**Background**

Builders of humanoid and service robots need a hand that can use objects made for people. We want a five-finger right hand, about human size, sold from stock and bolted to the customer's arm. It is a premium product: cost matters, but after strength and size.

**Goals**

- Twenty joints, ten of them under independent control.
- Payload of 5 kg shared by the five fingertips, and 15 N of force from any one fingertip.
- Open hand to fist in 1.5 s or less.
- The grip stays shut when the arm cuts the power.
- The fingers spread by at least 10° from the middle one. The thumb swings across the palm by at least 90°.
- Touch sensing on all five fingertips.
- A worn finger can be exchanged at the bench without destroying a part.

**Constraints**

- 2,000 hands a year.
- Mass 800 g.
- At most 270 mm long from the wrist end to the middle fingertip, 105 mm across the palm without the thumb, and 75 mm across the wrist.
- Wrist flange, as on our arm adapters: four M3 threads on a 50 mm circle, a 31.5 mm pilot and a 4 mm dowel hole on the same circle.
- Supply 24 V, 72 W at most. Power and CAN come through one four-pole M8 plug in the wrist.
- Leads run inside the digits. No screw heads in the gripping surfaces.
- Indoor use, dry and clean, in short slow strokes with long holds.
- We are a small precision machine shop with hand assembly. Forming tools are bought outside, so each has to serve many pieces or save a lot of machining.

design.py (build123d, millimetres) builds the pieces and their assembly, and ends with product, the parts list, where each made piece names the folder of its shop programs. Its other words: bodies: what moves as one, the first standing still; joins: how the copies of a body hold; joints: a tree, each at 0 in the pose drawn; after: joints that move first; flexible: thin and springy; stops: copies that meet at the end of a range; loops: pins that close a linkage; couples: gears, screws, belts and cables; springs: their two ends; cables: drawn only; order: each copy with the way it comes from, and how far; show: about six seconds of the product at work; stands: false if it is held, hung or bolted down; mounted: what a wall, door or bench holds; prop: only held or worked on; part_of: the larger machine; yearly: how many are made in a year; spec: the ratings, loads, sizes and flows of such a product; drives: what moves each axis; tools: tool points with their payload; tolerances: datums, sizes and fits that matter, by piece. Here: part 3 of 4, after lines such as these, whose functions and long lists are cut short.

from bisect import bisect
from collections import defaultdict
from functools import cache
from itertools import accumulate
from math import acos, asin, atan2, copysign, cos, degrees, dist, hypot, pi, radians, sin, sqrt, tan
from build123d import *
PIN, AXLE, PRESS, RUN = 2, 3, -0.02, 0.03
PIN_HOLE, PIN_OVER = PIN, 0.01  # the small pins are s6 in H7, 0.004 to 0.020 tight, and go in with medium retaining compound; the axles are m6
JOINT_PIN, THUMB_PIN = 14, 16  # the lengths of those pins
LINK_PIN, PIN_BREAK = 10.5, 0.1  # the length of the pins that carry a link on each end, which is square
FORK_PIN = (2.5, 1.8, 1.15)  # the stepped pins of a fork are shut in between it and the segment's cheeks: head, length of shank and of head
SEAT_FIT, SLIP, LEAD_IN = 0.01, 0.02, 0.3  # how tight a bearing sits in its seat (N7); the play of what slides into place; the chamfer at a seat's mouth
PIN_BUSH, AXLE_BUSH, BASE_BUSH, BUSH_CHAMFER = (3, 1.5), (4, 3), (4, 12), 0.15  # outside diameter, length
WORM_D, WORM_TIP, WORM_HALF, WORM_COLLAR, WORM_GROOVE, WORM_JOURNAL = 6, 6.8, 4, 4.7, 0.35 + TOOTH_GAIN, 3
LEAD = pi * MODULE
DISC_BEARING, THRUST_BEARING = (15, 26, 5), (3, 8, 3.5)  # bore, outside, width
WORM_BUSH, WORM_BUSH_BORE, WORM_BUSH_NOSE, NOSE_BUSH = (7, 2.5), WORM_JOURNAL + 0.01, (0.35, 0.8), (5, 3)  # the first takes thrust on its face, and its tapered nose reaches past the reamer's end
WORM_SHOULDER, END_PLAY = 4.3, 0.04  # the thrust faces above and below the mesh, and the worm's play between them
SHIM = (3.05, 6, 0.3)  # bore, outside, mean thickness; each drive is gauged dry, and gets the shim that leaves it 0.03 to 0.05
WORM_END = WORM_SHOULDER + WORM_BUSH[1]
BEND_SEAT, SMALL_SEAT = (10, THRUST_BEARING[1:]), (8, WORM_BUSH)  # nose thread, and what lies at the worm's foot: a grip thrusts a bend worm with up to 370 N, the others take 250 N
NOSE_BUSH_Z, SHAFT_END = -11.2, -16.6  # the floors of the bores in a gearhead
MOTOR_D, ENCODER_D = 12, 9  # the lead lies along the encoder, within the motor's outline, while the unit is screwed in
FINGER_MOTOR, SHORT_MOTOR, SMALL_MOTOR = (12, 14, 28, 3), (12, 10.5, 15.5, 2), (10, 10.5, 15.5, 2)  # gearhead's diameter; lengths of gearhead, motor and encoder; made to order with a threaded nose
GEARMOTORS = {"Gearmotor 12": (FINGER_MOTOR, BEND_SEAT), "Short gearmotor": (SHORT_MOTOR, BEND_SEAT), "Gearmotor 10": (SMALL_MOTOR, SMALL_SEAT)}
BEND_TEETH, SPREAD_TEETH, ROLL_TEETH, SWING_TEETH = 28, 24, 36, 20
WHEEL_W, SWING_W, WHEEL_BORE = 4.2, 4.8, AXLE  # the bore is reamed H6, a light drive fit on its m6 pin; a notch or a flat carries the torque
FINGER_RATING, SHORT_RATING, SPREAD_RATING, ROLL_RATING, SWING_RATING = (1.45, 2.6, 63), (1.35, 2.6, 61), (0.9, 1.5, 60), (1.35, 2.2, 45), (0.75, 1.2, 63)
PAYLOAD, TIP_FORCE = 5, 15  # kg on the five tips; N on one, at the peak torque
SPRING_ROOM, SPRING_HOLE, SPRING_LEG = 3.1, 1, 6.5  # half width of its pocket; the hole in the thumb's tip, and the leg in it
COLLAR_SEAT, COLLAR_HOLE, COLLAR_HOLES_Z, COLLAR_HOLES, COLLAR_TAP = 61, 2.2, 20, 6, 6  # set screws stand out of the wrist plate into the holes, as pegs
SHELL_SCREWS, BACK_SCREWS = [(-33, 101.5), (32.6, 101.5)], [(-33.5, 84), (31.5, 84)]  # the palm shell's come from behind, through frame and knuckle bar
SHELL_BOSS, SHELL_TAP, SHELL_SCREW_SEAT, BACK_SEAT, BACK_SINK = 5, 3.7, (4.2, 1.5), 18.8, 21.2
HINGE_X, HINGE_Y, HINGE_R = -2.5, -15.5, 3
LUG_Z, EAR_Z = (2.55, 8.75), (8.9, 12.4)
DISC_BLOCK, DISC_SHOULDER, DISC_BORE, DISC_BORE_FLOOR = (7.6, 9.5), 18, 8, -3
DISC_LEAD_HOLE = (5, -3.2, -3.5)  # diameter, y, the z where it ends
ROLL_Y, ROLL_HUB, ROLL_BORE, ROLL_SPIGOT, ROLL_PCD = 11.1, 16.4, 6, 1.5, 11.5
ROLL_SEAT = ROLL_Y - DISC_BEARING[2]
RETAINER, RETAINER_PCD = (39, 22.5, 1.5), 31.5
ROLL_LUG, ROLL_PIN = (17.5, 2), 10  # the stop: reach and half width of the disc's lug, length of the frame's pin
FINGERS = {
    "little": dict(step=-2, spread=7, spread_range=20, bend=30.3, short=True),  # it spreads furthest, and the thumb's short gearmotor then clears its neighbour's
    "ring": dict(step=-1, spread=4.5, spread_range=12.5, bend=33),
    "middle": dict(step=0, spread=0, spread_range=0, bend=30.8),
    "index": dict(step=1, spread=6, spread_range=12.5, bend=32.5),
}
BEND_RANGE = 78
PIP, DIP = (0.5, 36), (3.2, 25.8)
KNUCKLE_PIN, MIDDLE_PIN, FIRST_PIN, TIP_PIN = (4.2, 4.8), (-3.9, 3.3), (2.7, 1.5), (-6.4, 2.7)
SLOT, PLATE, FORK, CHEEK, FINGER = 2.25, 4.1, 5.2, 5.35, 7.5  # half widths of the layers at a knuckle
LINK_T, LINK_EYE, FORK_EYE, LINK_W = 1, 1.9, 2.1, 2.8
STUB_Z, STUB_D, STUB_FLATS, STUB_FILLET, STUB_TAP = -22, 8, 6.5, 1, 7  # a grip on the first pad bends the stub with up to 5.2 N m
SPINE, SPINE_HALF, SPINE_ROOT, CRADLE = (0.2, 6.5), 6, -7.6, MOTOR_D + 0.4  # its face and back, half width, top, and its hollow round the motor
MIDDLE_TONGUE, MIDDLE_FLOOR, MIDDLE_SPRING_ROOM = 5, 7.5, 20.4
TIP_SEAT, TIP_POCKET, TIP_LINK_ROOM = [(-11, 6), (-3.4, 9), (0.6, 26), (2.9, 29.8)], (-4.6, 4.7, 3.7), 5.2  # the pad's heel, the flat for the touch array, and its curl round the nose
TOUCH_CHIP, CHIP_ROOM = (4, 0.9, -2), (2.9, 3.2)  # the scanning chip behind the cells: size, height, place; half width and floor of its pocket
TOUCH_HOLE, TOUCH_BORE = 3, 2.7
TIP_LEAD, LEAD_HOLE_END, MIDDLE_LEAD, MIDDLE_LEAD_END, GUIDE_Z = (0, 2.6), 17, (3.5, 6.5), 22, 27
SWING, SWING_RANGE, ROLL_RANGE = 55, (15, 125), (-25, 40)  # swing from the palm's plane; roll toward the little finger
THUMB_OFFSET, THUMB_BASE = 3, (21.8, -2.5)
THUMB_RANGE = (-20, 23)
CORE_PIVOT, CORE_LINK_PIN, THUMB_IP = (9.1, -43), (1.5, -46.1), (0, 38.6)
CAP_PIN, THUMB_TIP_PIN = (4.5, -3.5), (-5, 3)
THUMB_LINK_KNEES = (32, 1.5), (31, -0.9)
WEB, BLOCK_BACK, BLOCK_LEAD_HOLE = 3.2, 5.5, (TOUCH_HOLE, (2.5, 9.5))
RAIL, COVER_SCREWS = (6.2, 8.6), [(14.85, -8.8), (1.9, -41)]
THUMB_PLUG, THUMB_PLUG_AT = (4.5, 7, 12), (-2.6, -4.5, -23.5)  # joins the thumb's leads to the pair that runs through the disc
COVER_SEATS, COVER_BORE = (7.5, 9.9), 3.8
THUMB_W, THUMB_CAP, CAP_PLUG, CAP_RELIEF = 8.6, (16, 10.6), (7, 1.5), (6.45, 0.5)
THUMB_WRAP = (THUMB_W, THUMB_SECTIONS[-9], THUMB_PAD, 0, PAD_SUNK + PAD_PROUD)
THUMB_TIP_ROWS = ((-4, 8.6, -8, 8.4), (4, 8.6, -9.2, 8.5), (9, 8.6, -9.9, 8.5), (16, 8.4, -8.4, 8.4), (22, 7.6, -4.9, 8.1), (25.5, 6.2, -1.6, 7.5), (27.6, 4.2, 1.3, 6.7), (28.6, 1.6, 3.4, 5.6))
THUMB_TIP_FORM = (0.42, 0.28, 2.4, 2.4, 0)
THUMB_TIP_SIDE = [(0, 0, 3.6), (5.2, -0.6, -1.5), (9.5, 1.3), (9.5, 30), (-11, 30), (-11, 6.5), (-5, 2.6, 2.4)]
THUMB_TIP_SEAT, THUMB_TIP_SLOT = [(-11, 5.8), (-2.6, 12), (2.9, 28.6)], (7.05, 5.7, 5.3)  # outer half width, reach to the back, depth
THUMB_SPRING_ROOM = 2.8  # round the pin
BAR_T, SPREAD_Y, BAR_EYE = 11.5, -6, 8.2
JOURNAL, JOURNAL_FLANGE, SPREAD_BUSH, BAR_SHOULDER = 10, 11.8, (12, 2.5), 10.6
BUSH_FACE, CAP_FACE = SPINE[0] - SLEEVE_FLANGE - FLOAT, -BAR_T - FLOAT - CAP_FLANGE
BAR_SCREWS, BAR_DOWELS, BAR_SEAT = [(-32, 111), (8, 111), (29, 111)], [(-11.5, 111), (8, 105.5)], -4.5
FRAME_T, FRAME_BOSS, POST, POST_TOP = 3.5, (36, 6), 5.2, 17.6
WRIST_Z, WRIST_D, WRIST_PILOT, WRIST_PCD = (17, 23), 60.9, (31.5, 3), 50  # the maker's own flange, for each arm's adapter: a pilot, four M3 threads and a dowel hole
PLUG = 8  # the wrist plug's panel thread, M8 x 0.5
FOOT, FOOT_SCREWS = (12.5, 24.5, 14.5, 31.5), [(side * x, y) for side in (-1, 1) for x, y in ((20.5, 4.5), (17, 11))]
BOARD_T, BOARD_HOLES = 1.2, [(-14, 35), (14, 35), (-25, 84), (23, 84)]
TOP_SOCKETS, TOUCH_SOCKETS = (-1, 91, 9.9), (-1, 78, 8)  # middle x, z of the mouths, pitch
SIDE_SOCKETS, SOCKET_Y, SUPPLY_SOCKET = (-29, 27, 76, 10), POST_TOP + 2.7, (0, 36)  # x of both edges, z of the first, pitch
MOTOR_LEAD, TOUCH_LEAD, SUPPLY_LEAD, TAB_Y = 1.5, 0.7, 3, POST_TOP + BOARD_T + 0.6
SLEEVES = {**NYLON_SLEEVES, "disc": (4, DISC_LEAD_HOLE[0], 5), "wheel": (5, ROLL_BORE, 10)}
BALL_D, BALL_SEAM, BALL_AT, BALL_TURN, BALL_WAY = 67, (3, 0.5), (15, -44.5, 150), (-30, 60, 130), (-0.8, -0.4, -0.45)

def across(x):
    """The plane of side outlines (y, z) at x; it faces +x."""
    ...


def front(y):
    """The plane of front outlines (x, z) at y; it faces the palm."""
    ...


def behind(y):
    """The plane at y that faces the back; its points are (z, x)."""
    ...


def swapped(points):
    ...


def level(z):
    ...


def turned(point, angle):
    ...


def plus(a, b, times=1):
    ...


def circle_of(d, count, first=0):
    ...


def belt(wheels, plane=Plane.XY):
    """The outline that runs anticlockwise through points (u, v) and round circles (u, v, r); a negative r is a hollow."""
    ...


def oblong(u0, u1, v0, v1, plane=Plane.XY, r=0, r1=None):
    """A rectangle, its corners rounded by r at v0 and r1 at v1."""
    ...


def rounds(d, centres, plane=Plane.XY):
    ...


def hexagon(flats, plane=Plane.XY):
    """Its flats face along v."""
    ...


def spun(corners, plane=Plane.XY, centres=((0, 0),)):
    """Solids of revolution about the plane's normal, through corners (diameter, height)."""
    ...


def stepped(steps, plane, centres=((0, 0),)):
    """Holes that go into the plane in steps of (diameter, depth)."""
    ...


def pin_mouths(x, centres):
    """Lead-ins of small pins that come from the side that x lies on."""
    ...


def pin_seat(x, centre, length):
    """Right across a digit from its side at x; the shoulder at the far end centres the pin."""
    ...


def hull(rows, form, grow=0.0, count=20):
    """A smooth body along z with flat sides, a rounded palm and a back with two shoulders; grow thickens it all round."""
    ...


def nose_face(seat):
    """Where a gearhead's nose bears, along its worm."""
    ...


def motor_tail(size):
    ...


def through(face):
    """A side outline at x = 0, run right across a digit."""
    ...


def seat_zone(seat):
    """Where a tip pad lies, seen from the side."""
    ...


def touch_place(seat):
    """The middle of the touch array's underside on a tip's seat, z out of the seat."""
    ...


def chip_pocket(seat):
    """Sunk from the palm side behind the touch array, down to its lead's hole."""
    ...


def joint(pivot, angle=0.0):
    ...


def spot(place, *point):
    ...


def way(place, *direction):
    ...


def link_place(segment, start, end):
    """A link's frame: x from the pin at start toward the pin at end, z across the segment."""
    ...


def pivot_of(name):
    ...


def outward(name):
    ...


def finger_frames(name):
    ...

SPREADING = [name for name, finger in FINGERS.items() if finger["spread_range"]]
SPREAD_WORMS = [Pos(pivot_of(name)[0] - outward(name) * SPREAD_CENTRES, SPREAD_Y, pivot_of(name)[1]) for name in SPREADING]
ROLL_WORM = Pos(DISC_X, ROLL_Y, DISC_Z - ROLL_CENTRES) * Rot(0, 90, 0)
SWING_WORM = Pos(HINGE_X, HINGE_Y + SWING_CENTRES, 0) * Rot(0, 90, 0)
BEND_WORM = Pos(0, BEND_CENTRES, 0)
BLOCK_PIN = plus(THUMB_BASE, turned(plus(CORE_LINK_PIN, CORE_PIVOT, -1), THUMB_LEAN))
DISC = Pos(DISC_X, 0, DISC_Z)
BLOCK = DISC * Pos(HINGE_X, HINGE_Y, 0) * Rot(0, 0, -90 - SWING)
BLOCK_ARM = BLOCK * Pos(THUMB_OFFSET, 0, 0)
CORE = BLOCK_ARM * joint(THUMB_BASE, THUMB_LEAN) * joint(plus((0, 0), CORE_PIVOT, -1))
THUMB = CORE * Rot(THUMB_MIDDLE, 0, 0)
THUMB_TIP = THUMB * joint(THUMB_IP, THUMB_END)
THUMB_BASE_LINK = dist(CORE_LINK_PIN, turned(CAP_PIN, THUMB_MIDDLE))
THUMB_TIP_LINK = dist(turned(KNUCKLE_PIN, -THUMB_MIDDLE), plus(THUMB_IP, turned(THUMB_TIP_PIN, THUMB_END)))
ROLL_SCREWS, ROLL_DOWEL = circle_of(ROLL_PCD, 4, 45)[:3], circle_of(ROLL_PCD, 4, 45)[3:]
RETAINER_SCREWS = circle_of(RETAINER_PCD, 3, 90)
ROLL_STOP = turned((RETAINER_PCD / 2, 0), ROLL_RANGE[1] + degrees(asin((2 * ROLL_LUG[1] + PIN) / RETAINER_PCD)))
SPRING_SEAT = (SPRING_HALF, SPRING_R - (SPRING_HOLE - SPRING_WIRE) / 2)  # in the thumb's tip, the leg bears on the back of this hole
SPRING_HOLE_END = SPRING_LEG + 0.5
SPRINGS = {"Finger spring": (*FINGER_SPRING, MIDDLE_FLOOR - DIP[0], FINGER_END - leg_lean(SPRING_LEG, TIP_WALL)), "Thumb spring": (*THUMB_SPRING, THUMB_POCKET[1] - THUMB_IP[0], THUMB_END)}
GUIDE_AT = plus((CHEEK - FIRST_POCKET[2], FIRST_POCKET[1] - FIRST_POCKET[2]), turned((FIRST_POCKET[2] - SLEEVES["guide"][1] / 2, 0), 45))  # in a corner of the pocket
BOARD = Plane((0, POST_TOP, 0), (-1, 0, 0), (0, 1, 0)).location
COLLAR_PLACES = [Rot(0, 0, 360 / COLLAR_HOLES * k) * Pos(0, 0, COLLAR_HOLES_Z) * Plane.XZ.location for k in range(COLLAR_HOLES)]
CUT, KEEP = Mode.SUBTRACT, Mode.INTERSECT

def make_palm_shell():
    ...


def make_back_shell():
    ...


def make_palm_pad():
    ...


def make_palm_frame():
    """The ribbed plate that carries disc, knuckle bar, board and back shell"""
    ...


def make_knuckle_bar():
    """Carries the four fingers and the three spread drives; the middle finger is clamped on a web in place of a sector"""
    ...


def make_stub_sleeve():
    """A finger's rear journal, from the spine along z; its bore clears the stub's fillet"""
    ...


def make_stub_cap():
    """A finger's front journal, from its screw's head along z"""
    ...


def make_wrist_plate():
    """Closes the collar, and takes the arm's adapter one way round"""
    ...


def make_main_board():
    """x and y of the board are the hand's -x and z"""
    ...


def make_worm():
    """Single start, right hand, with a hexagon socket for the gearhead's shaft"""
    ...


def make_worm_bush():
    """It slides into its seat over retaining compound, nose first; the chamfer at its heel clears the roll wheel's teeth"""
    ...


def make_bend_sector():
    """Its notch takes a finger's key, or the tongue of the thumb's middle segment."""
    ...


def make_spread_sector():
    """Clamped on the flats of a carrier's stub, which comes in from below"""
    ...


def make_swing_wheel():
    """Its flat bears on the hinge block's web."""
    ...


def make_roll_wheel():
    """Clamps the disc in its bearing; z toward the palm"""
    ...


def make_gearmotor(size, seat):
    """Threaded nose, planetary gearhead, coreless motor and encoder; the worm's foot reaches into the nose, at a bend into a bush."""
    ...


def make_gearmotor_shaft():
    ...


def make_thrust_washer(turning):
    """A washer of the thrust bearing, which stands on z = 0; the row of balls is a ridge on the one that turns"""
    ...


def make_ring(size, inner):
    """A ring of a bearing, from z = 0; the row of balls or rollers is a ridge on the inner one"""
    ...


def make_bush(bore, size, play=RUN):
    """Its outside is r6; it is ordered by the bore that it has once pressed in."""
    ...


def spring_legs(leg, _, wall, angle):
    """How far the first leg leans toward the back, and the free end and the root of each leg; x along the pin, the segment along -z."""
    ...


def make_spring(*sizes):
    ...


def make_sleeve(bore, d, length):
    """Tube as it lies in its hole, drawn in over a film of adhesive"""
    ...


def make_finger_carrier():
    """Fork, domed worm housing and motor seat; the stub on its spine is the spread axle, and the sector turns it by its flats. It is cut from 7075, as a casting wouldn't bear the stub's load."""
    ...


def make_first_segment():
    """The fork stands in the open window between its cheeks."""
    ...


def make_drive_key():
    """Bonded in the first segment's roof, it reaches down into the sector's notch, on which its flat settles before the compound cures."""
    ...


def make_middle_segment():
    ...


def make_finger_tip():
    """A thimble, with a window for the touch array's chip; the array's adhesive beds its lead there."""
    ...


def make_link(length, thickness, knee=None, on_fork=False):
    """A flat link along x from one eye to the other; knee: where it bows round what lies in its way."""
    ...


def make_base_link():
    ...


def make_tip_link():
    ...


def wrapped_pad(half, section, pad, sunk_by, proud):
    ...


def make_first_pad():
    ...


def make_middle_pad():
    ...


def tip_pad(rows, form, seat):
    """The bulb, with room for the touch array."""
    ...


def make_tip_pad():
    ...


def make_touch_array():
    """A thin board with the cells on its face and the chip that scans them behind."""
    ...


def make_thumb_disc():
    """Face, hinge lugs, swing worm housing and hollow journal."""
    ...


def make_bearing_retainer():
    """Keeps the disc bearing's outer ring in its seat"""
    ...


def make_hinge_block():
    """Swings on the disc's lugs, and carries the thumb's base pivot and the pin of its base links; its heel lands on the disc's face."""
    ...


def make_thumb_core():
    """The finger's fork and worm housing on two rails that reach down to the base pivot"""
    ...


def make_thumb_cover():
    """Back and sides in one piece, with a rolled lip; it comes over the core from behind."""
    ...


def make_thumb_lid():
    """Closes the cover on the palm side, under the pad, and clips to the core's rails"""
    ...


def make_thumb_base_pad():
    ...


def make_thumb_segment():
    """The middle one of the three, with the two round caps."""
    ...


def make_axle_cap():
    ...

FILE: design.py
def make_thumb_tip():
    outer, reach, depth = THUMB_TIP_SLOT
    with BuildPart() as tip:
        add(hull(THUMB_TIP_ROWS, THUMB_TIP_FORM))
        add(through(belt(THUMB_TIP_SIDE, across(0))), mode=KEEP)
        add(through(seat_zone(THUMB_TIP_SEAT)), mode=CUT)
        for side in (-1, 1):
            extrude(oblong(side * PLATE, side * outer, -14, reach, level(depth), 0, 1.3), -12, mode=CUT)
        extrude(rounds(TOUCH_HOLE, [TIP_LEAD]), LEAD_HOLE_END, mode=CUT)
        extrude(oblong(-SPRING_ROOM, SPRING_ROOM, -THUMB_SPRING_ROOM, reach, level(THUMB_SPRING_ROOM), 1.3), -10, mode=CUT)
        extrude(rounds(SPRING_HOLE, [SPRING_SEAT]), SPRING_HOLE_END, mode=CUT)
        add(chip_pocket(THUMB_TIP_SEAT), mode=CUT)
        add(pin_seat(-THUMB_W, (0, 0), THUMB_PIN), mode=CUT)
        add(pin_mouths(-THUMB_W, [(0, 0)]), mode=CUT)
        add(stepped([(PIN_HOLE, THUMB_W + FORK)], across(-THUMB_W).reverse(), [(THUMB_TIP_PIN[0], -THUMB_TIP_PIN[1])]), mode=CUT)
    return tip.part


def make_thumb_base_link():
    return make_link(THUMB_BASE_LINK, LINK_T, THUMB_LINK_KNEES[0])


def make_thumb_tip_link():
    return make_link(THUMB_TIP_LINK, LINK_T, THUMB_LINK_KNEES[1], on_fork=True)


def make_thumb_pad():
    return wrapped_pad(*THUMB_WRAP)


def make_thumb_tip_pad():
    return tip_pad(THUMB_TIP_ROWS, THUMB_TIP_FORM, THUMB_TIP_SEAT)


# ---------------------------------------------------------------- standard parts
def make_pin(d, length):
    """Hardened and ground, with the ends of ISO 8734 or square ones."""
    c, d = PIN_BREAK if length == LINK_PIN else 0.1 * d, d + PIN_OVER * (d == PIN)
    with BuildPart() as pin:
        add(spun([(0, 0), (d - 2 * c, 0), (d, c), (d, length - c), (d - 2 * c, length), (0, length)]))
    return pin.part


def make_fork_pin():
    """Its shoulder is at z = 0, and a link turns on its head."""
    (head, shank, length), d, c = FORK_PIN, PIN + PIN_OVER, PIN_BREAK
    with BuildPart() as pin:
        add(spun([(0, -shank), (d - 2 * c, -shank), (d, c - shank), (d, 0), (head, 0), (head, length - c), (head - 2 * c, length), (0, length)]))
    return pin.part


def make_screw(d, length, head, key):
    """A socket screw; head: its outline (diameter, height) from the shank up."""
    top = head[-1][1]
    with BuildPart() as screw:
        add(spun([(0, -length), (0.76 * d, -length), (d, 0.12 * d - length), *head, (0, top)]))
        extrude(hexagon(key, level(top)), -0.45 * d, mode=CUT)
    return screw.part


def make_cap_screw(d, length):
    """ISO 4762"""
    head, key = {1.6: (3, 1.5), 2: (3.8, 1.5), 2.5: (4.5, 2)}[d]
    return make_screw(d, length, [(d, 0), (head, 0), (head, 0.9 * d), (head - 0.15 * d, d)], key)


def make_sunk_screw(d, length):
    """ISO 10642"""
    return make_screw(d, length, [(d, -0.62 * d), (2.24 * d, 0)], {2: 1.3, 3: 2}[d])


def make_set_screw(d, length):
    """ISO 4026"""
    return make_screw(d, length, [(d, 0)], 0.9)


def make_shim():
    """To the diameters of DIN 988 3 x 6"""
    bore, outside, thick = SHIM
    with BuildPart() as shim:
        add(spun([(bore, 0), (outside, 0), (outside, thick), (bore, thick)]))
    return shim.part


def make_wrist_plug():
    """M8 panel plug to IEC 61076-2-104, four poles; its flange bears at z = 0."""
    with BuildPart() as plug:
        add(spun([(0, -4), (5.6, -4), (5.6, -10), (PLUG, -10), (PLUG, -2.5), (0, -2.5)]))
        extrude(hexagon(10), -2.5)
        add(spun([(0, 0), (PLUG, 0), (PLUG, 4), (5, 4), (5, 6), (0, 6)]))
        extrude(rounds(1, circle_of(3.2, 4, 45), level(-4)), -4.5)
    return plug.part


def make_thumb_plug():
    """Plug and socket as they are mated, along z"""
    with BuildPart() as plug:
        Box(*THUMB_PLUG)
    return plug.part


def make_tennis_ball():
    """Its seam is four half circles."""
    (width, depth), r = BALL_SEAM, (BALL_D + BALL_SEAM[0]) / 2 - BALL_SEAM[1]
    bend = Solid.revolve(rounds(width, [(r / sqrt(2), r / sqrt(2))]).face(), 180, Axis.X)
    seam = [Rot(*turn) * bend for turn in ((0, 0, 0), (0, 0, 180), (180, 0, 90), (180, 0, -90))]
    with BuildPart() as ball:
        Sphere(BALL_D / 2, rotation=(0, 0, 20))
        add(seam[0].fuse(*seam[1:]), mode=CUT)
    return ball.part


# ---------------------------------------------------------------- layout: places, joints and order of assembly
PLACES, BODIES = defaultdict(list), defaultdict(list, palm=[])
JOINS, JOINTS, LOOPS, COUPLES, DRIVES, STOPS, PRELOADS, TOOLS, ORDER = ([] for _ in range(9))
HAND, SIDES = Location(), (1, -1)
LINK_X = PLATE + 0.1 + LINK_T / 2


def come(place, *direction, travel=45):
    return {"from": way(place, *direction), "travel": travel}


def copy_of(piece, body, place, into=None, how="press"):
    PLACES[piece].append(place)
    BODIES[body].append(copy := f"{piece}-{len(PLACES[piece])}")
    JOINS.extend([[copy, into, how]] * bool(into))
    return copy


def put(steps, piece, body, place, entry=None, into=None, how="press"):
    steps.append({"put": [copy := copy_of(piece, body, place, into, how)], **(entry or {})})
    return copy


def put_along(steps, piece, body, place, into=None, travel=25):
    """A screw, pin, bush or washer that comes from its own +z."""
    return put(steps, piece, body, place, come(place, 0, 0, 1, travel=travel), into)


def put_bearing(steps, name, place, entry, housing, shaft):
    """housing, shaft: the body and the copy that each ring sits in or on, and how, if it isn't pressed."""
    steps.append({"put": [copy_of(f"{name} outer ring", housing[0], place, *housing[1:]), copy_of(f"{name} inner ring", shaft[0], place, *shaft[1:])], **entry})


def put_group(steps, name, inner, entry):
    steps += [{"group": name, "steps": inner}, {"put": [f"@{name}"], **entry}]


def crosswise(place, point, x, side=1):
    """A frame on a digit's cross axis through point, at x on that side, looking outward."""
    return place * Pos(side * x, *point) * Rot(0, side * 90, 0)


def put_pin(steps, size, body, place, point, into, side=1):
    """A pin right across a digit."""
    return put_along(steps, f"Pin {size[0]}x{size[1]}", body, crosswise(place, point, -size[1] / 2, side), into)


def put_pair(steps, piece, body, place, point, x, into):
    return [put_along(steps, piece, body, crosswise(place, point, x, side), into, 12) for side in SIDES]


def hinge(name, on, moves, place, axis, span=None):
    JOINTS.append({"name": name, "type": "hinge", "on": on, "moves": moves, "at": spot(place, 0, 0, 0), "axis": way(place, *axis), **({"range": [round(v, 1) for v in span]} if span else {})})


def put_link(steps, piece, name, bodies, start, end, x, entry):
    """A link that is hinged on the first body and closes the loop to the second."""
    start, end = (p * Pos(x, 0, 0) for p in (start, end))
    hinge(name, bodies[0], name, start, (1, 0, 0))
    LOOPS.append({"between": [name, bodies[1]], "at": spot(end, 0, 0, 0), "axis": way(end, 1, 0, 0)})
    return put(steps, piece, name, link_place(start, start, end), entry)


def put_sleeve(steps, size, body, place, into, side=1):
    """It lies along the place's z, and comes from that side."""
    put(steps, "Lead sleeve {1}x{2}".format(*SLEEVES[size]), body, place, come(place, 0, 0, side, travel=SLEEVES[size][2] + 5), into, "glue")


def put_lined(steps, name, piece, body, place, size, hole, entry):
    """A segment or tip, with the sleeve of its lead's hole, which goes in from the root."""
    inner = []
    copy = put(inner, piece, body, place)
    put_sleeve(inner, size, body, place * Pos(hole), copy, -1)
    put_group(steps, name, inner, entry)
    return copy


def put_worm(steps, name, housing, place, wheel, teeth, motor="Gearmotor 10", screwed_in=False):
    """Bush, worm, bush or thrust bearing, shim and gearmotor, all from the motor's end; the worm is turned to mesh with the wheel at its place."""
    body, entry = f"{name} worm", come(place, 0, 0, -1, travel=22)
    to_wheel, to_worm = (place.inverse() * wheel).position, (wheel.inverse() * place).position
    sense = copysign(1, Vector(way(place.inverse() * wheel, -to_worm.Y, to_worm.X, 0)).Z)
    spin = place * Rot(0, 0, degrees(atan2(to_wheel.Y, to_wheel.X) + sense * teeth * atan2(to_worm.Y, to_worm.X)) % 360)
    put(steps, "Worm bush", housing[0], place * Pos(0, 0, WORM_SHOULDER), entry, housing[1], "glue")
    worm = put(steps, "Worm", body, spin, {**entry, **({"lead": LEAD, "at": spot(place, 0, 0, 0)} if screwed_in else {})})
    unit = [copy_of(f"{motor} case", housing[0], place), copy_of(f"{motor} shaft", body, spin)]
    if GEARMOTORS[motor][1] == SMALL_SEAT:
        put(steps, "Worm bush", housing[0], place * Pos(0, 0, -WORM_END), entry, housing[1], "glue")
        put(steps, "Worm shim", housing[0], place * Pos(0, 0, nose_face(SMALL_SEAT)), entry)
        steps.append({"put": unit, **entry})
    else:
        foot, inner = place * Pos(0, 0, nose_face(BEND_SEAT)), [{"put": unit}]
        put(steps, "Worm shim", body, foot * Pos(0, 0, THRUST_BEARING[2]), entry)
        steps.append({"put": [copy_of("Thrust bearing shaft washer", body, foot), copy_of("Thrust bearing housing washer", housing[0], foot)], **entry})
        put(inner, "Nose bush", housing[0], place * Pos(0, 0, NOSE_BUSH_Z), come(place, 0, 0, 1, travel=8), unit[0], "glue")
        put_group(steps, f"{name} motor", inner, entry)
    hinge(body, housing[0], body, place, (0, 0, 1))
    return dict(name=name, worm=worm, unit=unit, ratio=-sense * teeth)


def drive(worm, on, moves, wheel, place, sense, span, rating):
    """The driven joint about the wheel's axis, and the worm that turns with it."""
    hinge(worm["name"], on, moves, place, (0, 0, sense), span)
    COUPLES.append({"follows": f"{worm['name']} worm", "drive": worm["name"], "ratio": sense * worm["ratio"], "between": [worm["worm"], wheel]})
    DRIVES.append({"joint": worm["name"], "by": worm["unit"], **dict(zip(("rated", "peak", "speed"), rating)), "brake": False})


def stop(name, at, *between):
    """Where the controller finds the joint's zero, by the rise of its motor's current."""
    STOPS.append({"joint": name, "at": at, "between": list(between)})


def put_spring(steps, piece, bodies, place):
    """On the pin at place, from the segment before it to the tip."""
    _, first, _, second, _ = spring_legs(*SPRINGS[piece])
    copy = put(steps, piece, bodies[0], place, come(place, 0, 0, 1, travel=15))
    PRELOADS.append({"copy": copy, "from": [bodies[0], spot(place, *first)], "to": [bodies[1], spot(place, *second)]})


def put_knuckle(steps, name, housing, place, moves, segment, span, motor, rating):
    """Bushes, link pins, drive and sector in a fork."""
    body, fork = housing
    put_pair(steps, "Bush 3x3", body, place, (0, 0), SLOT, fork)
    put_pair(steps, "Fork pin", body, place, KNUCKLE_PIN, PLATE, fork)
    wheel = segment * Plane.YZ.location
    worm = put_worm(steps, name, housing, place * BEND_WORM, wheel, BEND_TEETH, motor)
    sector_copy = put(steps, "Bend sector", moves, wheel, come(place, 0, -1, 0, travel=22))
    drive(worm, body, moves, sector_copy, wheel, 1, span, rating)


def put_touch_pad(steps, pad, body, place, seat, tip):
    touch = place * touch_place(seat)
    put(steps, "Touch array", body, touch, come(touch, 0, 0, 1, travel=10), tip, "glue")
    put(steps, pad, body, place, come(touch, 0, 0, 1, travel=15), tip, "glue")
    TOOLS.append({"on": tip, "at": spot(touch, 0, 0, 3), "payload_kg": PAYLOAD / 5})


def build_finger(name):
    (c, f, m, t), steps, bend = finger_frames(name), [], FINGERS[name]["bend"]
    base, first, middle, tip = (f"{name} {part}" for part in ("carrier", "first", "middle", "tip"))
    base, motor = base if name in SPREADING else "palm", ("Short gearmotor", SHORT_RATING) if "short" in FINGERS[name] else ("Gearmotor 12", FINGER_RATING)
    carrier = put(steps, "Finger carrier", base, c)
    put_knuckle(steps, f"{name} bend", (base, carrier), c, first, f, (-bend, BEND_RANGE - bend), *motor)
    ends = c * joint(KNUCKLE_PIN), m * joint(MIDDLE_PIN)
    for side, word in zip(SIDES, ("inner", "outer")):
        put_link(steps, "Base link", f"{name} {word} link", (base, middle), *ends, side * LINK_X, come(c, side, 0, 0, travel=10))
    first_copy = put(keyed := [], "First segment", first, f)
    put(keyed, "Drive key", first, f, come(f, 0, 0, -1, travel=25), first_copy, "glue")
    put_group(steps, f"{name} first segment", keyed, come(link_place(c, *ends), 1, 0, 0, travel=55))
    put_pin(steps, (AXLE, 16), first, f, (0, 0), first_copy)
    stop(f"{name} bend", -bend, first_copy, carrier)
    put_pair(steps, "Bush 2x1.5", first, f, PIP, CHEEK, first_copy)
    put_sleeve(steps, "guide", first, f * Pos(*GUIDE_AT, GUIDE_Z), first_copy)
    hinge(f"{name} middle joint", first, middle, m, (1, 0, 0))
    middle_copy = put_lined(steps, f"{name} middle segment", "Middle segment", middle, m, "middle", (*MIDDLE_LEAD, 0), come(m, 0, 0, 1, travel=20))
    put_pair(steps, "Bush 2x1.5", middle, m, DIP, MIDDLE_TONGUE + 0.1 - PIN_BUSH[1], middle_copy)
    put_link(steps, "Tip link", f"{name} tip link", (first, tip), f * joint(plus(PIP, FIRST_PIN)), t * joint(TIP_PIN), 0, come(f, 0, -1, 0, travel=30))
    put_pin(steps, (PIN, JOINT_PIN), middle, m, (0, 0), middle_copy)
    put_pin(steps, (PIN, JOINT_PIN), first, f, plus(PIP, FIRST_PIN), first_copy)
    put_pin(steps, (PIN, LINK_PIN), middle, m, MIDDLE_PIN, middle_copy)
    put_spring(steps, "Finger spring", (middle, tip), m * joint(DIP))
    hinge(f"{name} end joint", middle, tip, t, (1, 0, 0))
    tip_copy = put(steps, "Finger tip", tip, t, come(t, 0, 0, 1, travel=15))
    put_pin(steps, (PIN, JOINT_PIN), tip, t, (0, 0), tip_copy)
    put_pin(steps, (PIN, 8), tip, t, TIP_PIN, tip_copy)
    put_touch_pad(steps, "Tip pad", tip, t, TIP_SEAT, tip_copy)
    put(steps, "Middle pad", middle, m, come(m, 0, -1, 0, travel=9), middle_copy, "glue")
    put(steps, "First pad", first, f, come(f, 0, -1, 0, travel=9), first_copy, "glue")
    return steps, (base, carrier), c * Pos(0, 0, STUB_Z)


def build_knuckles():
    """The bar with its spread drives and the four fingers."""
    steps, worms = [], dict(zip(SPREADING, SPREAD_WORMS))
    bar = ("palm", put(steps, "Knuckle bar", "palm", HAND))
    for x, z in map(pivot_of, SPREADING):
        for face in (behind(BUSH_FACE), front(-BAR_T)):
            put_along(steps, "Spread bush", "palm", Pos(x, 0, z) * face.location * Pos(0, 0, -SPREAD_BUSH[1]), bar[1], 10)
    for name, finger in FINGERS.items():
        inner, carrier, stub = build_finger(name)
        cap = stub * front(CAP_FACE).location
        if name in SPREADING:
            out = outward(name)
            wheel = stub * front(SPREAD_Y).location * Rot(0, 0, 90 + 90 * out)
            worm = put_worm(drive_steps := [], f"{name} spread", bar, worms[name], wheel, SPREAD_TEETH, screwed_in=True)
            steps.append(drive_steps.pop(0))
            teeth_up = {"at": spot(wheel, 0, 0, 0), "axis": [0, out, 0], "angle": 65 if out > 0 else 80}  # so they pass the worm's bush
            sector_copy = put(steps, "Spread sector", carrier[0], wheel, {**come(HAND, 0, 0, 1, travel=20), "turn": teeth_up})
            steps += drive_steps
            drive(worm, "palm", carrier[0], sector_copy, wheel, -out, (-finger["spread"], finger["spread_range"] - finger["spread"]), SPREAD_RATING)
            stop(f"{name} spread", -finger["spread"], carrier[1], bar[1])
        put(steps, "Stub sleeve", carrier[0], stub * front(SPINE[0]).location, come(HAND, 0, 1, 0, travel=10))
        put_group(steps, f"{name} finger", inner, come(HAND, 0, 1, 0, travel=90))
        put(steps, "Stub cap", carrier[0], cap * Rot(180, 0, 0), come(HAND, 0, -1, 0, travel=10))
        put_along(steps, "Sunk screw M3x8", carrier[0], cap * Pos(0, 0, -0.1))
    return steps


def build_disc():
    """The disc with its swing drive and the hinge block."""
    steps, wheel = [], BLOCK * Rot(0, 0, 90)
    disc = put(steps, "Thumb disc", "disc", DISC)
    put_along(steps, "Pin 2x8", "disc", DISC * behind(DISC_BEARING[2] - 3.5).location * Pos(*swapped(ROLL_DOWEL)[0]), disc)
    put_sleeve(steps, "disc", "disc", DISC * Pos(0, DISC_LEAD_HOLE[1], -DISC_BLOCK[1]), disc, -1)
    for side in SIDES:
        place = BLOCK * Rot(90 - 90 * side, 0, 0) * Pos(0, 0, LUG_Z[1] + 0.05 - AXLE_BUSH[1])
        put(steps, "Bush 3x3", "disc", place, {"path": [[0, 0, side * 4], [0, -10, 0]]}, disc)
    worm = put_worm(steps, "thumb swing", ("disc", disc), DISC * SWING_WORM, wheel, SWING_TEETH)
    wheel_copy = put(steps, "Swing wheel", "hinge block", wheel, come(HAND, 0, -1, 0, travel=15))
    block = put(steps, "Hinge block", "hinge block", BLOCK, come(BLOCK, 0, 1, 0, travel=15))
    put_along(steps, "Pin 3x26", "hinge block", BLOCK * Pos(0, 0, -13), block, 36)
    put_along(steps, "Bush 3x12", "hinge block", crosswise(BLOCK_ARM, THUMB_BASE, -BASE_BUSH[1] / 2), block, 15)
    put_sleeve(steps, "block", "hinge block", BLOCK * Pos(*BLOCK_LEAD_HOLE[1], -EAR_Z[1]), block)
    return steps, disc, block, lambda: drive(worm, "disc", "hinge block", wheel_copy, wheel, -1, plus(SWING_RANGE, (SWING, SWING), -1), SWING_RATING)


def build_thumb():
    """Core, middle segment and tip, with the drive and both pairs of links."""
    steps, base, middle, tip = [], "thumb base", "thumb middle", "thumb tip"
    hinge("thumb base joint", "hinge block", base, CORE * joint(CORE_PIVOT), (1, 0, 0))
    core = put(steps, "Thumb core", base, CORE)
    put_knuckle(steps, "thumb bend", (base, core), CORE, middle, THUMB, THUMB_RANGE, "Short gearmotor", SHORT_RATING)
    ends = CORE * joint(KNUCKLE_PIN), THUMB_TIP * joint(THUMB_TIP_PIN)
    for side, word in zip(SIDES, ("inner", "outer")):
        put_link(steps, "Thumb tip link", f"thumb {word} tip link", (base, tip), *ends, side * LINK_X, come(CORE, side, 0, 0, travel=10))
    segment = put(steps, "Thumb segment", middle, THUMB, come(THUMB, 0, -0.29, 1, travel=60))
    put_pin(steps, (AXLE, 16), middle, THUMB, (0, 0), segment)
    stop("thumb bend", THUMB_RANGE[0], segment, core)
    put_pair(steps, "Axle cap", middle, THUMB, (0, 0), THUMB_CAP[1] - CAP_PLUG[1], segment)
    for side, word in zip(SIDES, ("inner", "outer")):
        put_link(steps, "Thumb base link", f"thumb {word} base link", ("hinge block", middle), BLOCK_ARM * joint(BLOCK_PIN), THUMB * joint(CAP_PIN), side * LINK_X, come(CORE, 0, -1, -0.3, travel=25))
    put_pair(steps, "Pin 2x6", middle, THUMB, CAP_PIN, PLATE + 0.1, segment)
    put_pair(steps, "Bush 2x1.5", middle, THUMB, THUMB_IP, CHEEK, segment)
    put_spring(steps, "Thumb spring", (middle, tip), THUMB * joint(THUMB_IP))
    hinge("thumb end joint", middle, tip, THUMB_TIP, (1, 0, 0))
    tip_copy = put_lined(steps, "thumb's tip", "Thumb tip", tip, THUMB_TIP, "tip", (*TIP_LEAD, THUMB_SPRING_ROOM), come(THUMB_TIP, 0, 0, 1, travel=15))
    put_pin(steps, (PIN, THUMB_PIN), tip, THUMB_TIP, (0, 0), tip_copy, -1)
    put_pin(steps, (PIN, LINK_PIN), tip, THUMB_TIP, THUMB_TIP_PIN, tip_copy, -1)
    put_touch_pad(steps, "Thumb tip pad", tip, THUMB_TIP, THUMB_TIP_SEAT, tip_copy)
    put(steps, "Thumb pad", middle, THUMB, come(THUMB, 0, -1, 0, travel=10), segment, "glue")
    return steps, core


def close_thumb(steps, core, block):
    """Pins the thumb to its block, and shuts it: the cover from behind, then the lid with its pad and the thumb's plug."""
    base, inner = "thumb base", []
    put_pin(steps, (AXLE, 16), base, CORE, CORE_PIVOT, core)
    put_pin(steps, (PIN, 12), "hinge block", BLOCK_ARM, BLOCK_PIN, block)
    put(steps, "Thumb cover", base, CORE, come(CORE, 0, 1, 0, travel=30))
    for seat, at in zip(COVER_SEATS, COVER_SCREWS):
        put_pair(steps, "Screw M1.6x3", base, CORE, at, seat, None)
    lid = put(inner, "Thumb lid", base, CORE, into=core, how="snap")
    put(inner, "Thumb base pad", base, CORE, come(CORE, 0, -1, 0, travel=14), lid, "glue")
    put(inner, "Thumb plug", base, CORE * Pos(THUMB_PLUG_AT), come(CORE, 0, 1, 0, travel=18), lid, "glue")
    put_group(steps, "padded lid", inner, {"path": [way(CORE, 0, -9, 0), way(CORE, 30, 0, 0)]})

def build_hand(steps):
    frame = put(steps, "Palm frame", "palm", HAND)
    inner, disc, block, swing_drive = build_disc()
    put_bearing(steps, "Disc bearing", DISC * behind(0).location, come(HAND, 0, -1, 0, travel=12), ("palm", frame), ("disc", disc))
    put_along(steps, "Bearing retainer", "palm", DISC * front(0).location)
    for at in RETAINER_SCREWS:
        put_along(steps, "Sunk screw M2x6", "palm", DISC * front(-RETAINER[2]).location * Pos(*at))
    roll_stop = put_along(steps, f"Pin {PIN}x{ROLL_PIN}", "palm", DISC * front(FRAME_BOSS[1]).location * Pos(*ROLL_STOP), frame, 16)
    put_group(steps, "thumb disc", inner, come(HAND, 0, -1, 0, travel=15))
    wheel, inner = DISC * front(ROLL_Y).location, []
    worm = put_worm(inner, "thumb roll", ("palm", frame), ROLL_WORM, wheel, ROLL_TEETH, screwed_in=True)
    steps.append(inner.pop(0))
    wheel_copy = put(steps, "Roll wheel", "disc", wheel, come(HAND, 0, 1, 0, travel=18))
    for at in ROLL_SCREWS:
        put_along(steps, "Screw M1.6x8", "disc", wheel * Pos(*at, WHEEL_W / 2) * Rot(180, 0, 0))
    put_sleeve(steps, "wheel", "disc", wheel * Pos(0, 0, ROLL_SEAT + ROLL_SPIGOT - SLEEVES["wheel"][2]), wheel_copy, -1)
    steps += inner
    drive(worm, "palm", "disc", wheel_copy, wheel, 1, ROLL_RANGE, ROLL_RATING)
    swing_drive()
    stop("thumb roll", ROLL_RANGE[1], disc, roll_stop)
    stop("thumb swing", SWING_RANGE[0] - SWING, block, disc)
    put_group(steps, "knuckles", build_knuckles(), come(HAND, 0, 0, 1, travel=40))
    for at in BAR_DOWELS:
        put_along(steps, "Pin 2x8", "palm", front(FRAME_T).location * Pos(*at), frame, 16)
    for at in BAR_SCREWS:
        put_along(steps, "Screw M2.5x8", "palm", front(BAR_SEAT).location * Pos(*at))
    wrist = []
    put(wrist, "Wrist plate", "palm", HAND)
    put(wrist, "Wrist plug", "palm", Pos(0, 0, WRIST_Z[0] + WRIST_PILOT[1]), come(HAND, 0, 0, -1, travel=15))
    put_group(steps, "wrist", wrist, come(HAND, 0, 0, -1, travel=15))
    for at in FOOT_SCREWS:
        put_along(steps, "Sunk screw M3x10", "palm", Pos(*at, WRIST_Z[0] + 0.1) * Rot(180, 0, 0))
    put_along(steps, "Main board", "palm", BOARD)
    for x, z in BOARD_HOLES:
        put_along(steps, "Screw M2x5", "palm", BOARD * Pos(-x, z, BOARD_T))
    inner = []
    shell = put(inner, "Palm shell", "palm", HAND)
    put(inner, "Palm pad", "palm", HAND, come(HAND, 0, -1, 0, travel=15), shell, "glue")
    put_group(steps, "padded shell", inner, come(HAND, 0, -1, 0, travel=45))
    for at in swapped(SHELL_SCREWS):
        put_along(steps, "Screw M2x16", "palm", behind(SHELL_SCREW_SEAT[1]).location * Pos(*at), travel=35)
    inner, core = build_thumb()
    put_group(steps, "thumb", inner, come(CORE, 0, 0.6, 1, travel=25))
    close_thumb(steps, core, block)
    put(steps, "Back shell", "palm", HAND, come(HAND, 0, 1, 0, travel=40))
    for at in swapped(BACK_SCREWS):
        put_along(steps, "Sunk screw M2x8", "palm", behind(BACK_SINK).location * Pos(*at))
    for place in COLLAR_PLACES:
        put_along(steps, "Set screw M2x6", "palm", place * Pos(0, 0, COLLAR_SEAT / 2 + 0.8), travel=10)
    put(steps, "Tennis ball", "ball", Pos(BALL_AT) * Rot(*BALL_TURN), come(HAND, *BALL_WAY, travel=80))
    JOINTS.append({"name": "ball", "type": "slide", "on": "palm", "moves": "ball", "at": list(BALL_AT), "axis": list(BALL_WAY), "range": [0, 110], "loose": True})


build_hand(ORDER)


# ---------------------------------------------------------------- leads
def lead(d, finish, *runs):
    """A lead through runs (body, frame, point, point, ...); it heads from each point's neighbour to the other."""
    points = [(body, Vector(spot(place, *p))) for body, place, *local in runs for p in local]
    heads = [(points[min(k + 1, len(points) - 1)][1] - p).normalized() + (p - points[max(k - 1, 0)][1]).normalized() if 0 < k < len(points) - 1 else points[k + (k == 0)][1] - points[k - (k > 0)][1] for k, (_, p) in enumerate(points)]
    return {"d": d, "finish": finish, "through": [[body, [round(v, 2) for v in p], [round(v, 3) for v in head.normalized()]] for (body, p), head in zip(points, heads)]}


def row_socket(row, k, count):
    return row[0] + (k - (count - 1) / 2) * row[2], row[1]


def side_socket(side, k):
    return SIDE_SOCKETS[side > 0], SIDE_SOCKETS[2] - k * SIDE_SOCKETS[3]


def into_side(side, k, rise):
    """From under the board round its edge into a socket; rise: how far up or down it comes from. Leads from above cross outside those from below."""
    (x, z), reach = side_socket(side, k), 0.6 + 1.6 * (rise > 0)
    return "palm", HAND, (x - side, 14.4, z + rise), (x + side * reach, 14.4, z + rise), (x + side * (reach + 4.9), (14.4 + SOCKET_Y) / 2, z + rise / 2), (x + side * reach, SOCKET_Y, z), (x, SOCKET_Y, z)


def into_touch(k, *before):
    """Over the motors' sockets and down into its own, from the points (y, z) before them."""
    x, z = row_socket(TOUCH_SOCKETS, k, 5)
    return "palm", HAND, *[(x, *p) for p in before], (x, SOCKET_Y + 1.9, 93), (x, SOCKET_Y + 1.9, z + 8), (x, TAB_Y + 0.2, z + 2), (x, TAB_Y, z)


def out_of_encoder(size, lean):
    """The first two points of a motor's lead, which leaves the encoder's side; lean: from the worm's y toward its x."""
    return [(*turned((0, ENCODER_D / 2 + r), -lean), motor_tail(size) + size[3] / 2) for r in (0, 0.5)]


def out_of_tip(seat):
    """From the back of the touch array through the chip's pocket and the tip, to behind the spring."""
    start = spot(touch_place(seat), 0, TOUCH_CHIP[2] + TOUCH_CHIP[0] / 2 + TOUCH_LEAD / 2, 0)
    return start, (0, TIP_LEAD[1] - 0.8, start[2] - 1.8), (*TIP_LEAD, 14), (*TIP_LEAD, 5), (0, TIP_LEAD[1] + 0.4, 1.5)


def finger_leads(k, name):
    """A long motor's lead loops up behind it, a short one's bows aside, and then down into its socket."""
    (c, f, m, t), (x, z), side, short = finger_frames(name), row_socket(TOP_SOCKETS, k, 4), 1 if k > 1 else -1, "short" in FINGERS[name]
    base, start = f"{name} carrier" if name in SPREADING else "palm", out_of_encoder(SHORT_MOTOR if short else FINGER_MOTOR, (30, -50, 45, 0)[k])
    high = spot(c * BEND_WORM, *start[0])[2] + LOOP
    loop = [(x - 4, 18.9, z + 14), (x, 19.8, z + 7)] if short else [(x + 2 * side * LOOP, 19, high), (x + side * LOOP, 19.3, high + LOOP), (x, 19.6, high)]
    motor = lead(MOTOR_LEAD, "black rubber", (base, c * BEND_WORM, *start), ("palm", HAND, *loop, (x, SOCKET_Y, z + 1), (x, SOCKET_Y, z)))
    touch = lead(TOUCH_LEAD, "black plastic", (f"{name} tip", t, *out_of_tip(TIP_SEAT)), (f"{name} middle", m, (1.3, 6.4, 24.6), (2.8, 6.2, 21), (*MIDDLE_LEAD, 16), (*MIDDLE_LEAD, 4), (*MIDDLE_LEAD, 0.5)),
                 (f"{name} first", f, (*GUIDE_AT, GUIDE_Z + 5.5), (*GUIDE_AT, GUIDE_Z + 1), *SLACK_LOOP, (4.7, -1.1, 6.8)),
                 (base, c, (4.7, -5.4, -2.1), (4.6, -5.2, -7.5), (5.5, -3.4, -11.7), (7, 1.5, -12.2), (7.6, 6, -17), (6.6, 13, -25), (3.5, 16.5, -33)), into_touch(k, (19, 101)))
    return motor, touch


def spread_lead(worm, side, k, lean):
    """Through the frame's window, below the finger motors."""
    x, start = worm.position.X, out_of_encoder(SMALL_MOTOR, lean)
    return lead(MOTOR_LEAD, "black rubber", ("palm", worm, *start, (*turned((0, 11), -lean), start[0][2] - 1.5)), ("palm", HAND, (x + 13 * sin(radians(lean)), 11, 76 - 8 * k)), into_side(side, k, -8))


def through_journal(z, side):
    """Behind the disc's face, up its groove, and out through journal and roll wheel."""
    return ("disc", DISC, (side, -3.3, -10), (side, -2.9, -5.5), (side, 1.5, z - 0.6), (side, 9.5, z)), ("palm", DISC, (side + 1.3, 13.8, z), (side + 5.5, 15.8, z))


def thumb_plug(end, y, straight=0.5):
    """Out of the plug's upper (1) or lower (-1) end."""
    z = THUMB_PLUG_AT[2] + end * THUMB_PLUG[2] / 2
    return [(THUMB_PLUG_AT[0] - 0.25, THUMB_PLUG_AT[1] + y, z + end * more) for more in (0, straight)]


LOOP = 4.8
SLACK_LOOP = [(1.8, 7.1, 24.7), (-2, 6, 23), (-3.7, 2.7, 23.4), (-2.4, -1.6, 23), (-0.6, -2.8, 21), (1.6, 0.4, 19.2), (3.5, -0.2, 10.4)]  # a turn round the first segment's pocket, which pays out what the outer joints draw
THUMB_WAY = ("hinge block", BLOCK, (2.5, 10, 8), (*BLOCK_LEAD_HOLE[1], 3), (*BLOCK_LEAD_HOLE[1], -10), (*BLOCK_LEAD_HOLE[1], -12.4), (1.5, 5.5, -16.6)), ("disc", DISC, (HINGE_X, -13, -16.2), (HINGE_X + 1, -7, -14.8))
SMALL_CAP = motor_tail(SMALL_MOTOR) + SMALL_MOTOR[3] / 2
CABLES = [
    *(cable for k, name in enumerate(FINGERS) for cable in finger_leads(k, name)),
    *(spread_lead(*job) for job in zip(SPREAD_WORMS, (-1, -1, 1), (1, 0, 0), (35, -35, -35))),
    lead(MOTOR_LEAD, "black rubber", ("palm", ROLL_WORM, *out_of_encoder(SMALL_MOTOR, -75), (-10.5, 2.8, SMALL_CAP)), into_side(-1, 2, 8)),
    lead(MOTOR_LEAD, "black rubber", ("disc", DISC * SWING_WORM, *out_of_encoder(SMALL_MOTOR, 90), (10.8, 1.5, SMALL_CAP + 6), (14.6, 3.5, -4)), *through_journal(-1, -0.9), into_side(1, 1, -8)),
    lead(MOTOR_LEAD, "black rubber", ("thumb base", CORE * BEND_WORM, *out_of_encoder(SHORT_MOTOR, 190)), ("thumb base", CORE, (-0.8, 0.6, -32.5), (1, 2.2, -16.5), (-0.9, -2.2, -11.8), *thumb_plug(1, -2)[::-1])),
    lead(MOTOR_LEAD, "black rubber", ("thumb base", CORE, *thumb_plug(-1, -2)), *THUMB_WAY, *through_journal(1, 0.9), into_side(1, 2, 8)),
    lead(TOUCH_LEAD, "black plastic", ("thumb tip", THUMB_TIP, *out_of_tip(THUMB_TIP_SEAT)), ("thumb middle", THUMB, (0, 3.4, 36), (-1.5, 2.5, 29), (-2.5, -1.5, 23), (1.5, -2, 15), (4.7, -2, 9)),
         ("thumb base", CORE, (4.6, -4, -1), (4.8, -4.4, -10), (2.8, -3.3, -12.6), (-1, -2.6, -12.9), *thumb_plug(1, 2, 2)[::-1])),
    lead(TOUCH_LEAD, "black plastic", ("thumb base", CORE, *thumb_plug(-1, 2, 3)), *THUMB_WAY, *through_journal(0, 0), ("palm", HAND, (21, 15, 72), (16, 15, 88)), into_touch(4, (15.4, 95), (18.8, 98.6))),
    lead(SUPPLY_LEAD, "black rubber", ("palm", HAND, (0, 0, WRIST_Z[1] + 3), (0, 0, WRIST_Z[1] + 3.5), (0, POST_TOP - 8.1, SUPPLY_SOCKET[1]), (0, POST_TOP - 7, SUPPLY_SOCKET[1]))),
]


if __name__ == "__main__":
    assembly = Compound(children=[
        *[place * piece for piece in [make_palm_frame()] for place in PLACES["Palm frame"]],  # Palm frame
        *[place * piece for piece in [make_thumb_disc()] for place in PLACES["Thumb disc"]],  # Thumb disc
        *[place * piece for piece in [make_worm()] for place in PLACES["Worm"]],  # Worm
        *[place * piece for piece in [make_worm_bush()] for place in PLACES["Worm bush"]],  # Worm bush
        *[place * piece for piece in [make_swing_wheel()] for place in PLACES["Swing wheel"]],  # Swing wheel
        *[place * piece for piece in [make_hinge_block()] for place in PLACES["Hinge block"]],  # Hinge block
        *[place * piece for piece in [make_bearing_retainer()] for place in PLACES["Bearing retainer"]],  # Bearing retainer
        *[place * piece for piece in [make_roll_wheel()] for place in PLACES["Roll wheel"]],  # Roll wheel
        *[place * piece for piece in [make_knuckle_bar()] for place in PLACES["Knuckle bar"]],  # Knuckle bar
        *[place * piece for piece in [make_finger_carrier()] for place in PLACES["Finger carrier"]],  # Finger carrier
        *[place * piece for piece in [make_bend_sector()] for place in PLACES["Bend sector"]],  # Bend sector
        *[place * piece for piece in [make_base_link()] for place in PLACES["Base link"]],  # Base link
        *[place * piece for piece in [make_first_segment()] for place in PLACES["First segment"]],  # First segment
        *[place * piece for piece in [make_drive_key()] for place in PLACES["Drive key"]],  # Drive key
        *[place * piece for piece in [make_middle_segment()] for place in PLACES["Middle segment"]],  # Middle segment
        *[place * piece for piece in [make_tip_link()] for place in PLACES["Tip link"]],  # Tip link
        *[place * piece for piece in [make_finger_tip()] for place in PLACES["Finger tip"]],  # Finger tip
        *[place * piece for piece in [make_spring(*SPRINGS["Finger spring"])] for place in PLACES["Finger spring"]],  # Finger spring
        *[place * piece for piece in [make_touch_array()] for place in PLACES["Touch array"]],  # Touch array
        *[place * piece for piece in [make_tip_pad()] for place in PLACES["Tip pad"]],  # Tip pad
        *[place * piece for piece in [make_middle_pad()] for place in PLACES["Middle pad"]],  # Middle pad
        *[place * piece for piece in [make_first_pad()] for place in PLACES["First pad"]],  # First pad
        *[place * piece for piece in [make_spread_sector()] for place in PLACES["Spread sector"]],  # Spread sector
        *[place * piece for piece in [make_wrist_plate()] for place in PLACES["Wrist plate"]],  # Wrist plate
        *[place * piece for piece in [make_wrist_plug()] for place in PLACES["Wrist plug"]],  # Wrist plug
        *[place * piece for piece in [make_main_board()] for place in PLACES["Main board"]],  # Main board
        *[place * piece for piece in [make_palm_shell()] for place in PLACES["Palm shell"]],  # Palm shell
        *[place * piece for piece in [make_palm_pad()] for place in PLACES["Palm pad"]],  # Palm pad
        *[place * piece for piece in [make_thumb_core()] for place in PLACES["Thumb core"]],  # Thumb core
        *[place * piece for piece in [make_thumb_tip_link()] for place in PLACES["Thumb tip link"]],  # Thumb tip link
        *[place * piece for piece in [make_thumb_segment()] for place in PLACES["Thumb segment"]],  # Thumb segment
        *[place * piece for piece in [make_axle_cap()] for place in PLACES["Axle cap"]],  # Axle cap
        *[place * piece for piece in [make_thumb_base_link()] for place in PLACES["Thumb base link"]],  # Thumb base link
        *[place * piece for piece in [make_thumb_tip()] for place in PLACES["Thumb tip"]],  # Thumb tip
        *[place * piece for piece in [make_thumb_tip_pad()] for place in PLACES["Thumb tip pad"]],  # Thumb tip pad
        *[place * piece for piece in [make_thumb_pad()] for place in PLACES["Thumb pad"]],  # Thumb pad
        *[place * piece for piece in [make_spring(*SPRINGS["Thumb spring"])] for place in PLACES["Thumb spring"]],  # Thumb spring
        *[place * piece for piece in [make_thumb_plug()] for place in PLACES["Thumb plug"]],  # Thumb plug
        *[place * piece for piece in [make_thumb_cover()] for place in PLACES["Thumb cover"]],  # Thumb cover
        *[place * piece for piece in [make_thumb_lid()] for place in PLACES["Thumb lid"]],  # Thumb lid
        *[place * piece for piece in [make_thumb_base_pad()] for place in PLACES["Thumb base pad"]],  # Thumb base pad
        *[place * piece for piece in [make_back_shell()] for place in PLACES["Back shell"]],  # Back shell
        *[place * piece for piece in [make_tennis_ball()] for place in PLACES["Tennis ball"]],  # Tennis ball
        *[place * piece for piece in [make_stub_sleeve()] for place in PLACES["Stub sleeve"]],  # Stub sleeve
        *[place * piece for piece in [make_stub_cap()] for place in PLACES["Stub cap"]],  # Stub cap
        *[place * piece for piece in [make_bush(JOURNAL, SPREAD_BUSH, play=0)] for place in PLACES["Spread bush"]],  # Spread bush
        *[place * piece for piece in [make_shim()] for place in PLACES["Worm shim"]],  # Worm shim
        *[place * piece for piece in [make_thrust_washer(turning=True)] for place in PLACES["Thrust bearing shaft washer"]],  # Thrust bearing shaft washer
        *[place * piece for piece in [make_thrust_washer(turning=False)] for place in PLACES["Thrust bearing housing washer"]],  # Thrust bearing housing washer
        *[place * piece for piece in [make_bush(WORM_JOURNAL - SLIP, NOSE_BUSH)] for place in PLACES["Nose bush"]],  # Nose bush
        *[place * piece for piece in [make_bush(PIN, PIN_BUSH)] for place in PLACES["Bush 2x1.5"]],  # Bush 2x1.5
        *[place * piece for piece in [make_bush(AXLE, BASE_BUSH)] for place in PLACES["Bush 3x12"]],  # Bush 3x12
        *[place * piece for piece in [make_bush(AXLE, AXLE_BUSH)] for place in PLACES["Bush 3x3"]],  # Bush 3x3
        *[place * piece for piece in [make_ring(DISC_BEARING, inner=True)] for place in PLACES["Disc bearing inner ring"]],  # Disc bearing inner ring
        *[place * piece for piece in [make_ring(DISC_BEARING, inner=False)] for place in PLACES["Disc bearing outer ring"]],  # Disc bearing outer ring
        *[place * piece for piece in [make_gearmotor(SMALL_MOTOR, SMALL_SEAT)] for place in PLACES["Gearmotor 10 case"]],  # Gearmotor 10 case
        *[place * piece for piece in [make_gearmotor_shaft()] for place in PLACES["Gearmotor 10 shaft"]],  # Gearmotor 10 shaft
        *[place * piece for piece in [make_gearmotor(FINGER_MOTOR, BEND_SEAT)] for place in PLACES["Gearmotor 12 case"]],  # Gearmotor 12 case
        *[place * piece for piece in [make_gearmotor_shaft()] for place in PLACES["Gearmotor 12 shaft"]],  # Gearmotor 12 shaft
        *[place * piece for piece in [make_gearmotor(SHORT_MOTOR, BEND_SEAT)] for place in PLACES["Short gearmotor case"]],  # Short gearmotor case
        *[place * piece for piece in [make_gearmotor_shaft()] for place in PLACES["Short gearmotor shaft"]],  # Short gearmotor shaft
        *[place * piece for piece in [make_sleeve(*SLEEVES["tip"])] for place in PLACES["Lead sleeve 3x10"]],  # Lead sleeve 3x10
        *[place * piece for piece in [make_sleeve(*SLEEVES["middle"])] for place in PLACES["Lead sleeve 3x20"]],  # Lead sleeve 3x20
        *[place * piece for piece in [make_sleeve(*SLEEVES["guide"])] for place in PLACES["Lead sleeve 4x6"]],  # Lead sleeve 4x6
        *[place * piece for piece in [make_sleeve(*SLEEVES["block"])] for place in PLACES["Lead sleeve 3x16"]],  # Lead sleeve 3x16
        *[place * piece for piece in [make_sleeve(*SLEEVES["disc"])] for place in PLACES["Lead sleeve 5x5"]],  # Lead sleeve 5x5
        *[place * piece for piece in [make_sleeve(*SLEEVES["wheel"])] for place in PLACES["Lead sleeve 6x10"]],  # Lead sleeve 6x10
        *[place * piece for piece in [make_pin(PIN, ROLL_PIN)] for place in PLACES["Pin 2x10"]],  # Pin 2x10
        *[place * piece for piece in [make_pin(PIN, LINK_PIN)] for place in PLACES["Pin 2x10.5"]],  # Pin 2x10.5
        *[place * piece for piece in [make_pin(PIN, 12)] for place in PLACES["Pin 2x12"]],  # Pin 2x12
        *[place * piece for piece in [make_pin(PIN, JOINT_PIN)] for place in PLACES["Pin 2x14"]],  # Pin 2x14
        *[place * piece for piece in [make_pin(PIN, THUMB_PIN)] for place in PLACES["Pin 2x16"]],  # Pin 2x16
        *[place * piece for piece in [make_fork_pin()] for place in PLACES["Fork pin"]],  # Fork pin
        *[place * piece for piece in [make_pin(PIN, 6)] for place in PLACES["Pin 2x6"]],  # Pin 2x6
        *[place * piece for piece in [make_pin(PIN, 8)] for place in PLACES["Pin 2x8"]],  # Pin 2x8
        *[place * piece for piece in [make_pin(AXLE, 16)] for place in PLACES["Pin 3x16"]],  # Pin 3x16
        *[place * piece for piece in [make_pin(AXLE, 26)] for place in PLACES["Pin 3x26"]],  # Pin 3x26
        *[place * piece for piece in [make_cap_screw(1.6, 3)] for place in PLACES["Screw M1.6x3"]],  # Screw M1.6x3
        *[place * piece for piece in [make_cap_screw(1.6, 8)] for place in PLACES["Screw M1.6x8"]],  # Screw M1.6x8
        *[place * piece for piece in [make_cap_screw(2.5, 8)] for place in PLACES["Screw M2.5x8"]],  # Screw M2.5x8
        *[place * piece for piece in [make_cap_screw(2, 5)] for place in PLACES["Screw M2x5"]],  # Screw M2x5
        *[place * piece for piece in [make_set_screw(2, 6)] for place in PLACES["Set screw M2x6"]],  # Set screw M2x6
        *[place * piece for piece in [make_cap_screw(2, 16)] for place in PLACES["Screw M2x16"]],  # Screw M2x16
        *[place * piece for piece in [make_sunk_screw(3, 8)] for place in PLACES["Sunk screw M3x8"]],  # Sunk screw M3x8
        *[place * piece for piece in [make_sunk_screw(2, 6)] for place in PLACES["Sunk screw M2x6"]],  # Sunk screw M2x6
        *[place * piece for piece in [make_sunk_screw(2, 8)] for place in PLACES["Sunk screw M2x8"]],  # Sunk screw M2x8
        *[place * piece for piece in [make_sunk_screw(3, 10)] for place in PLACES["Sunk screw M3x10"]],  # Sunk screw M3x10
    ])

SILVER, PAINTED, PALE, BLACK = "#c9cacb anodised aluminium", "#c9cacb satin metallic paint", "nickel", "black rubber"
AL, HARD_AL, BRONZE = "aluminium 6061-T6", "aluminium 7075-T6", "phosphor bronze"
MADE = {
    ("magnesium AZ91D", PAINTED): ["Palm shell", "Back shell"],  # machined by the foundry, as the chips burn
    ("aluminium A380", PAINTED): ["First segment", "Middle segment", "Finger tip"],
    ("PC-ABS", "#c9cacb plastic"): ["Thumb lid"],
    ("rubber EPDM", BLACK): ["Palm pad", "Thumb base pad"],
    (AL, SILVER): ["Wrist plate", "Thumb cover", "Axle cap"],
    (HARD_AL, SILVER): ["Palm frame", "Knuckle bar", "Thumb disc", "Thumb segment", "Thumb tip"],
    (HARD_AL, PALE): ["Finger carrier", "Hinge block", "Thumb core"],
    ("stainless spring steel 301", "stainless steel"): ["Base link", "Tip link", "Thumb base link", "Thumb tip link"],
    ("stainless steel 304", "stainless steel"): ["Bearing retainer"],
    (BRONZE, "bronze"): ["Worm bush", "Bend sector", "Spread sector", "Roll wheel"],
    (BRONZE, "tin"): ["Swing wheel"],
    ("case-hardening steel 16MnCr5", "steel"): ["Worm", "Stub sleeve", "Stub cap"],
    ("alloy steel 42CrMo4", "blackened steel"): ["Drive key"],
    ("spring steel", "steel"): list(SPRINGS),
    ("silicone", BLACK): ["First pad", "Middle pad", "Tip pad", "Thumb pad", "Thumb tip pad"],
    ("FR4", "green"): ["Main board"],
}
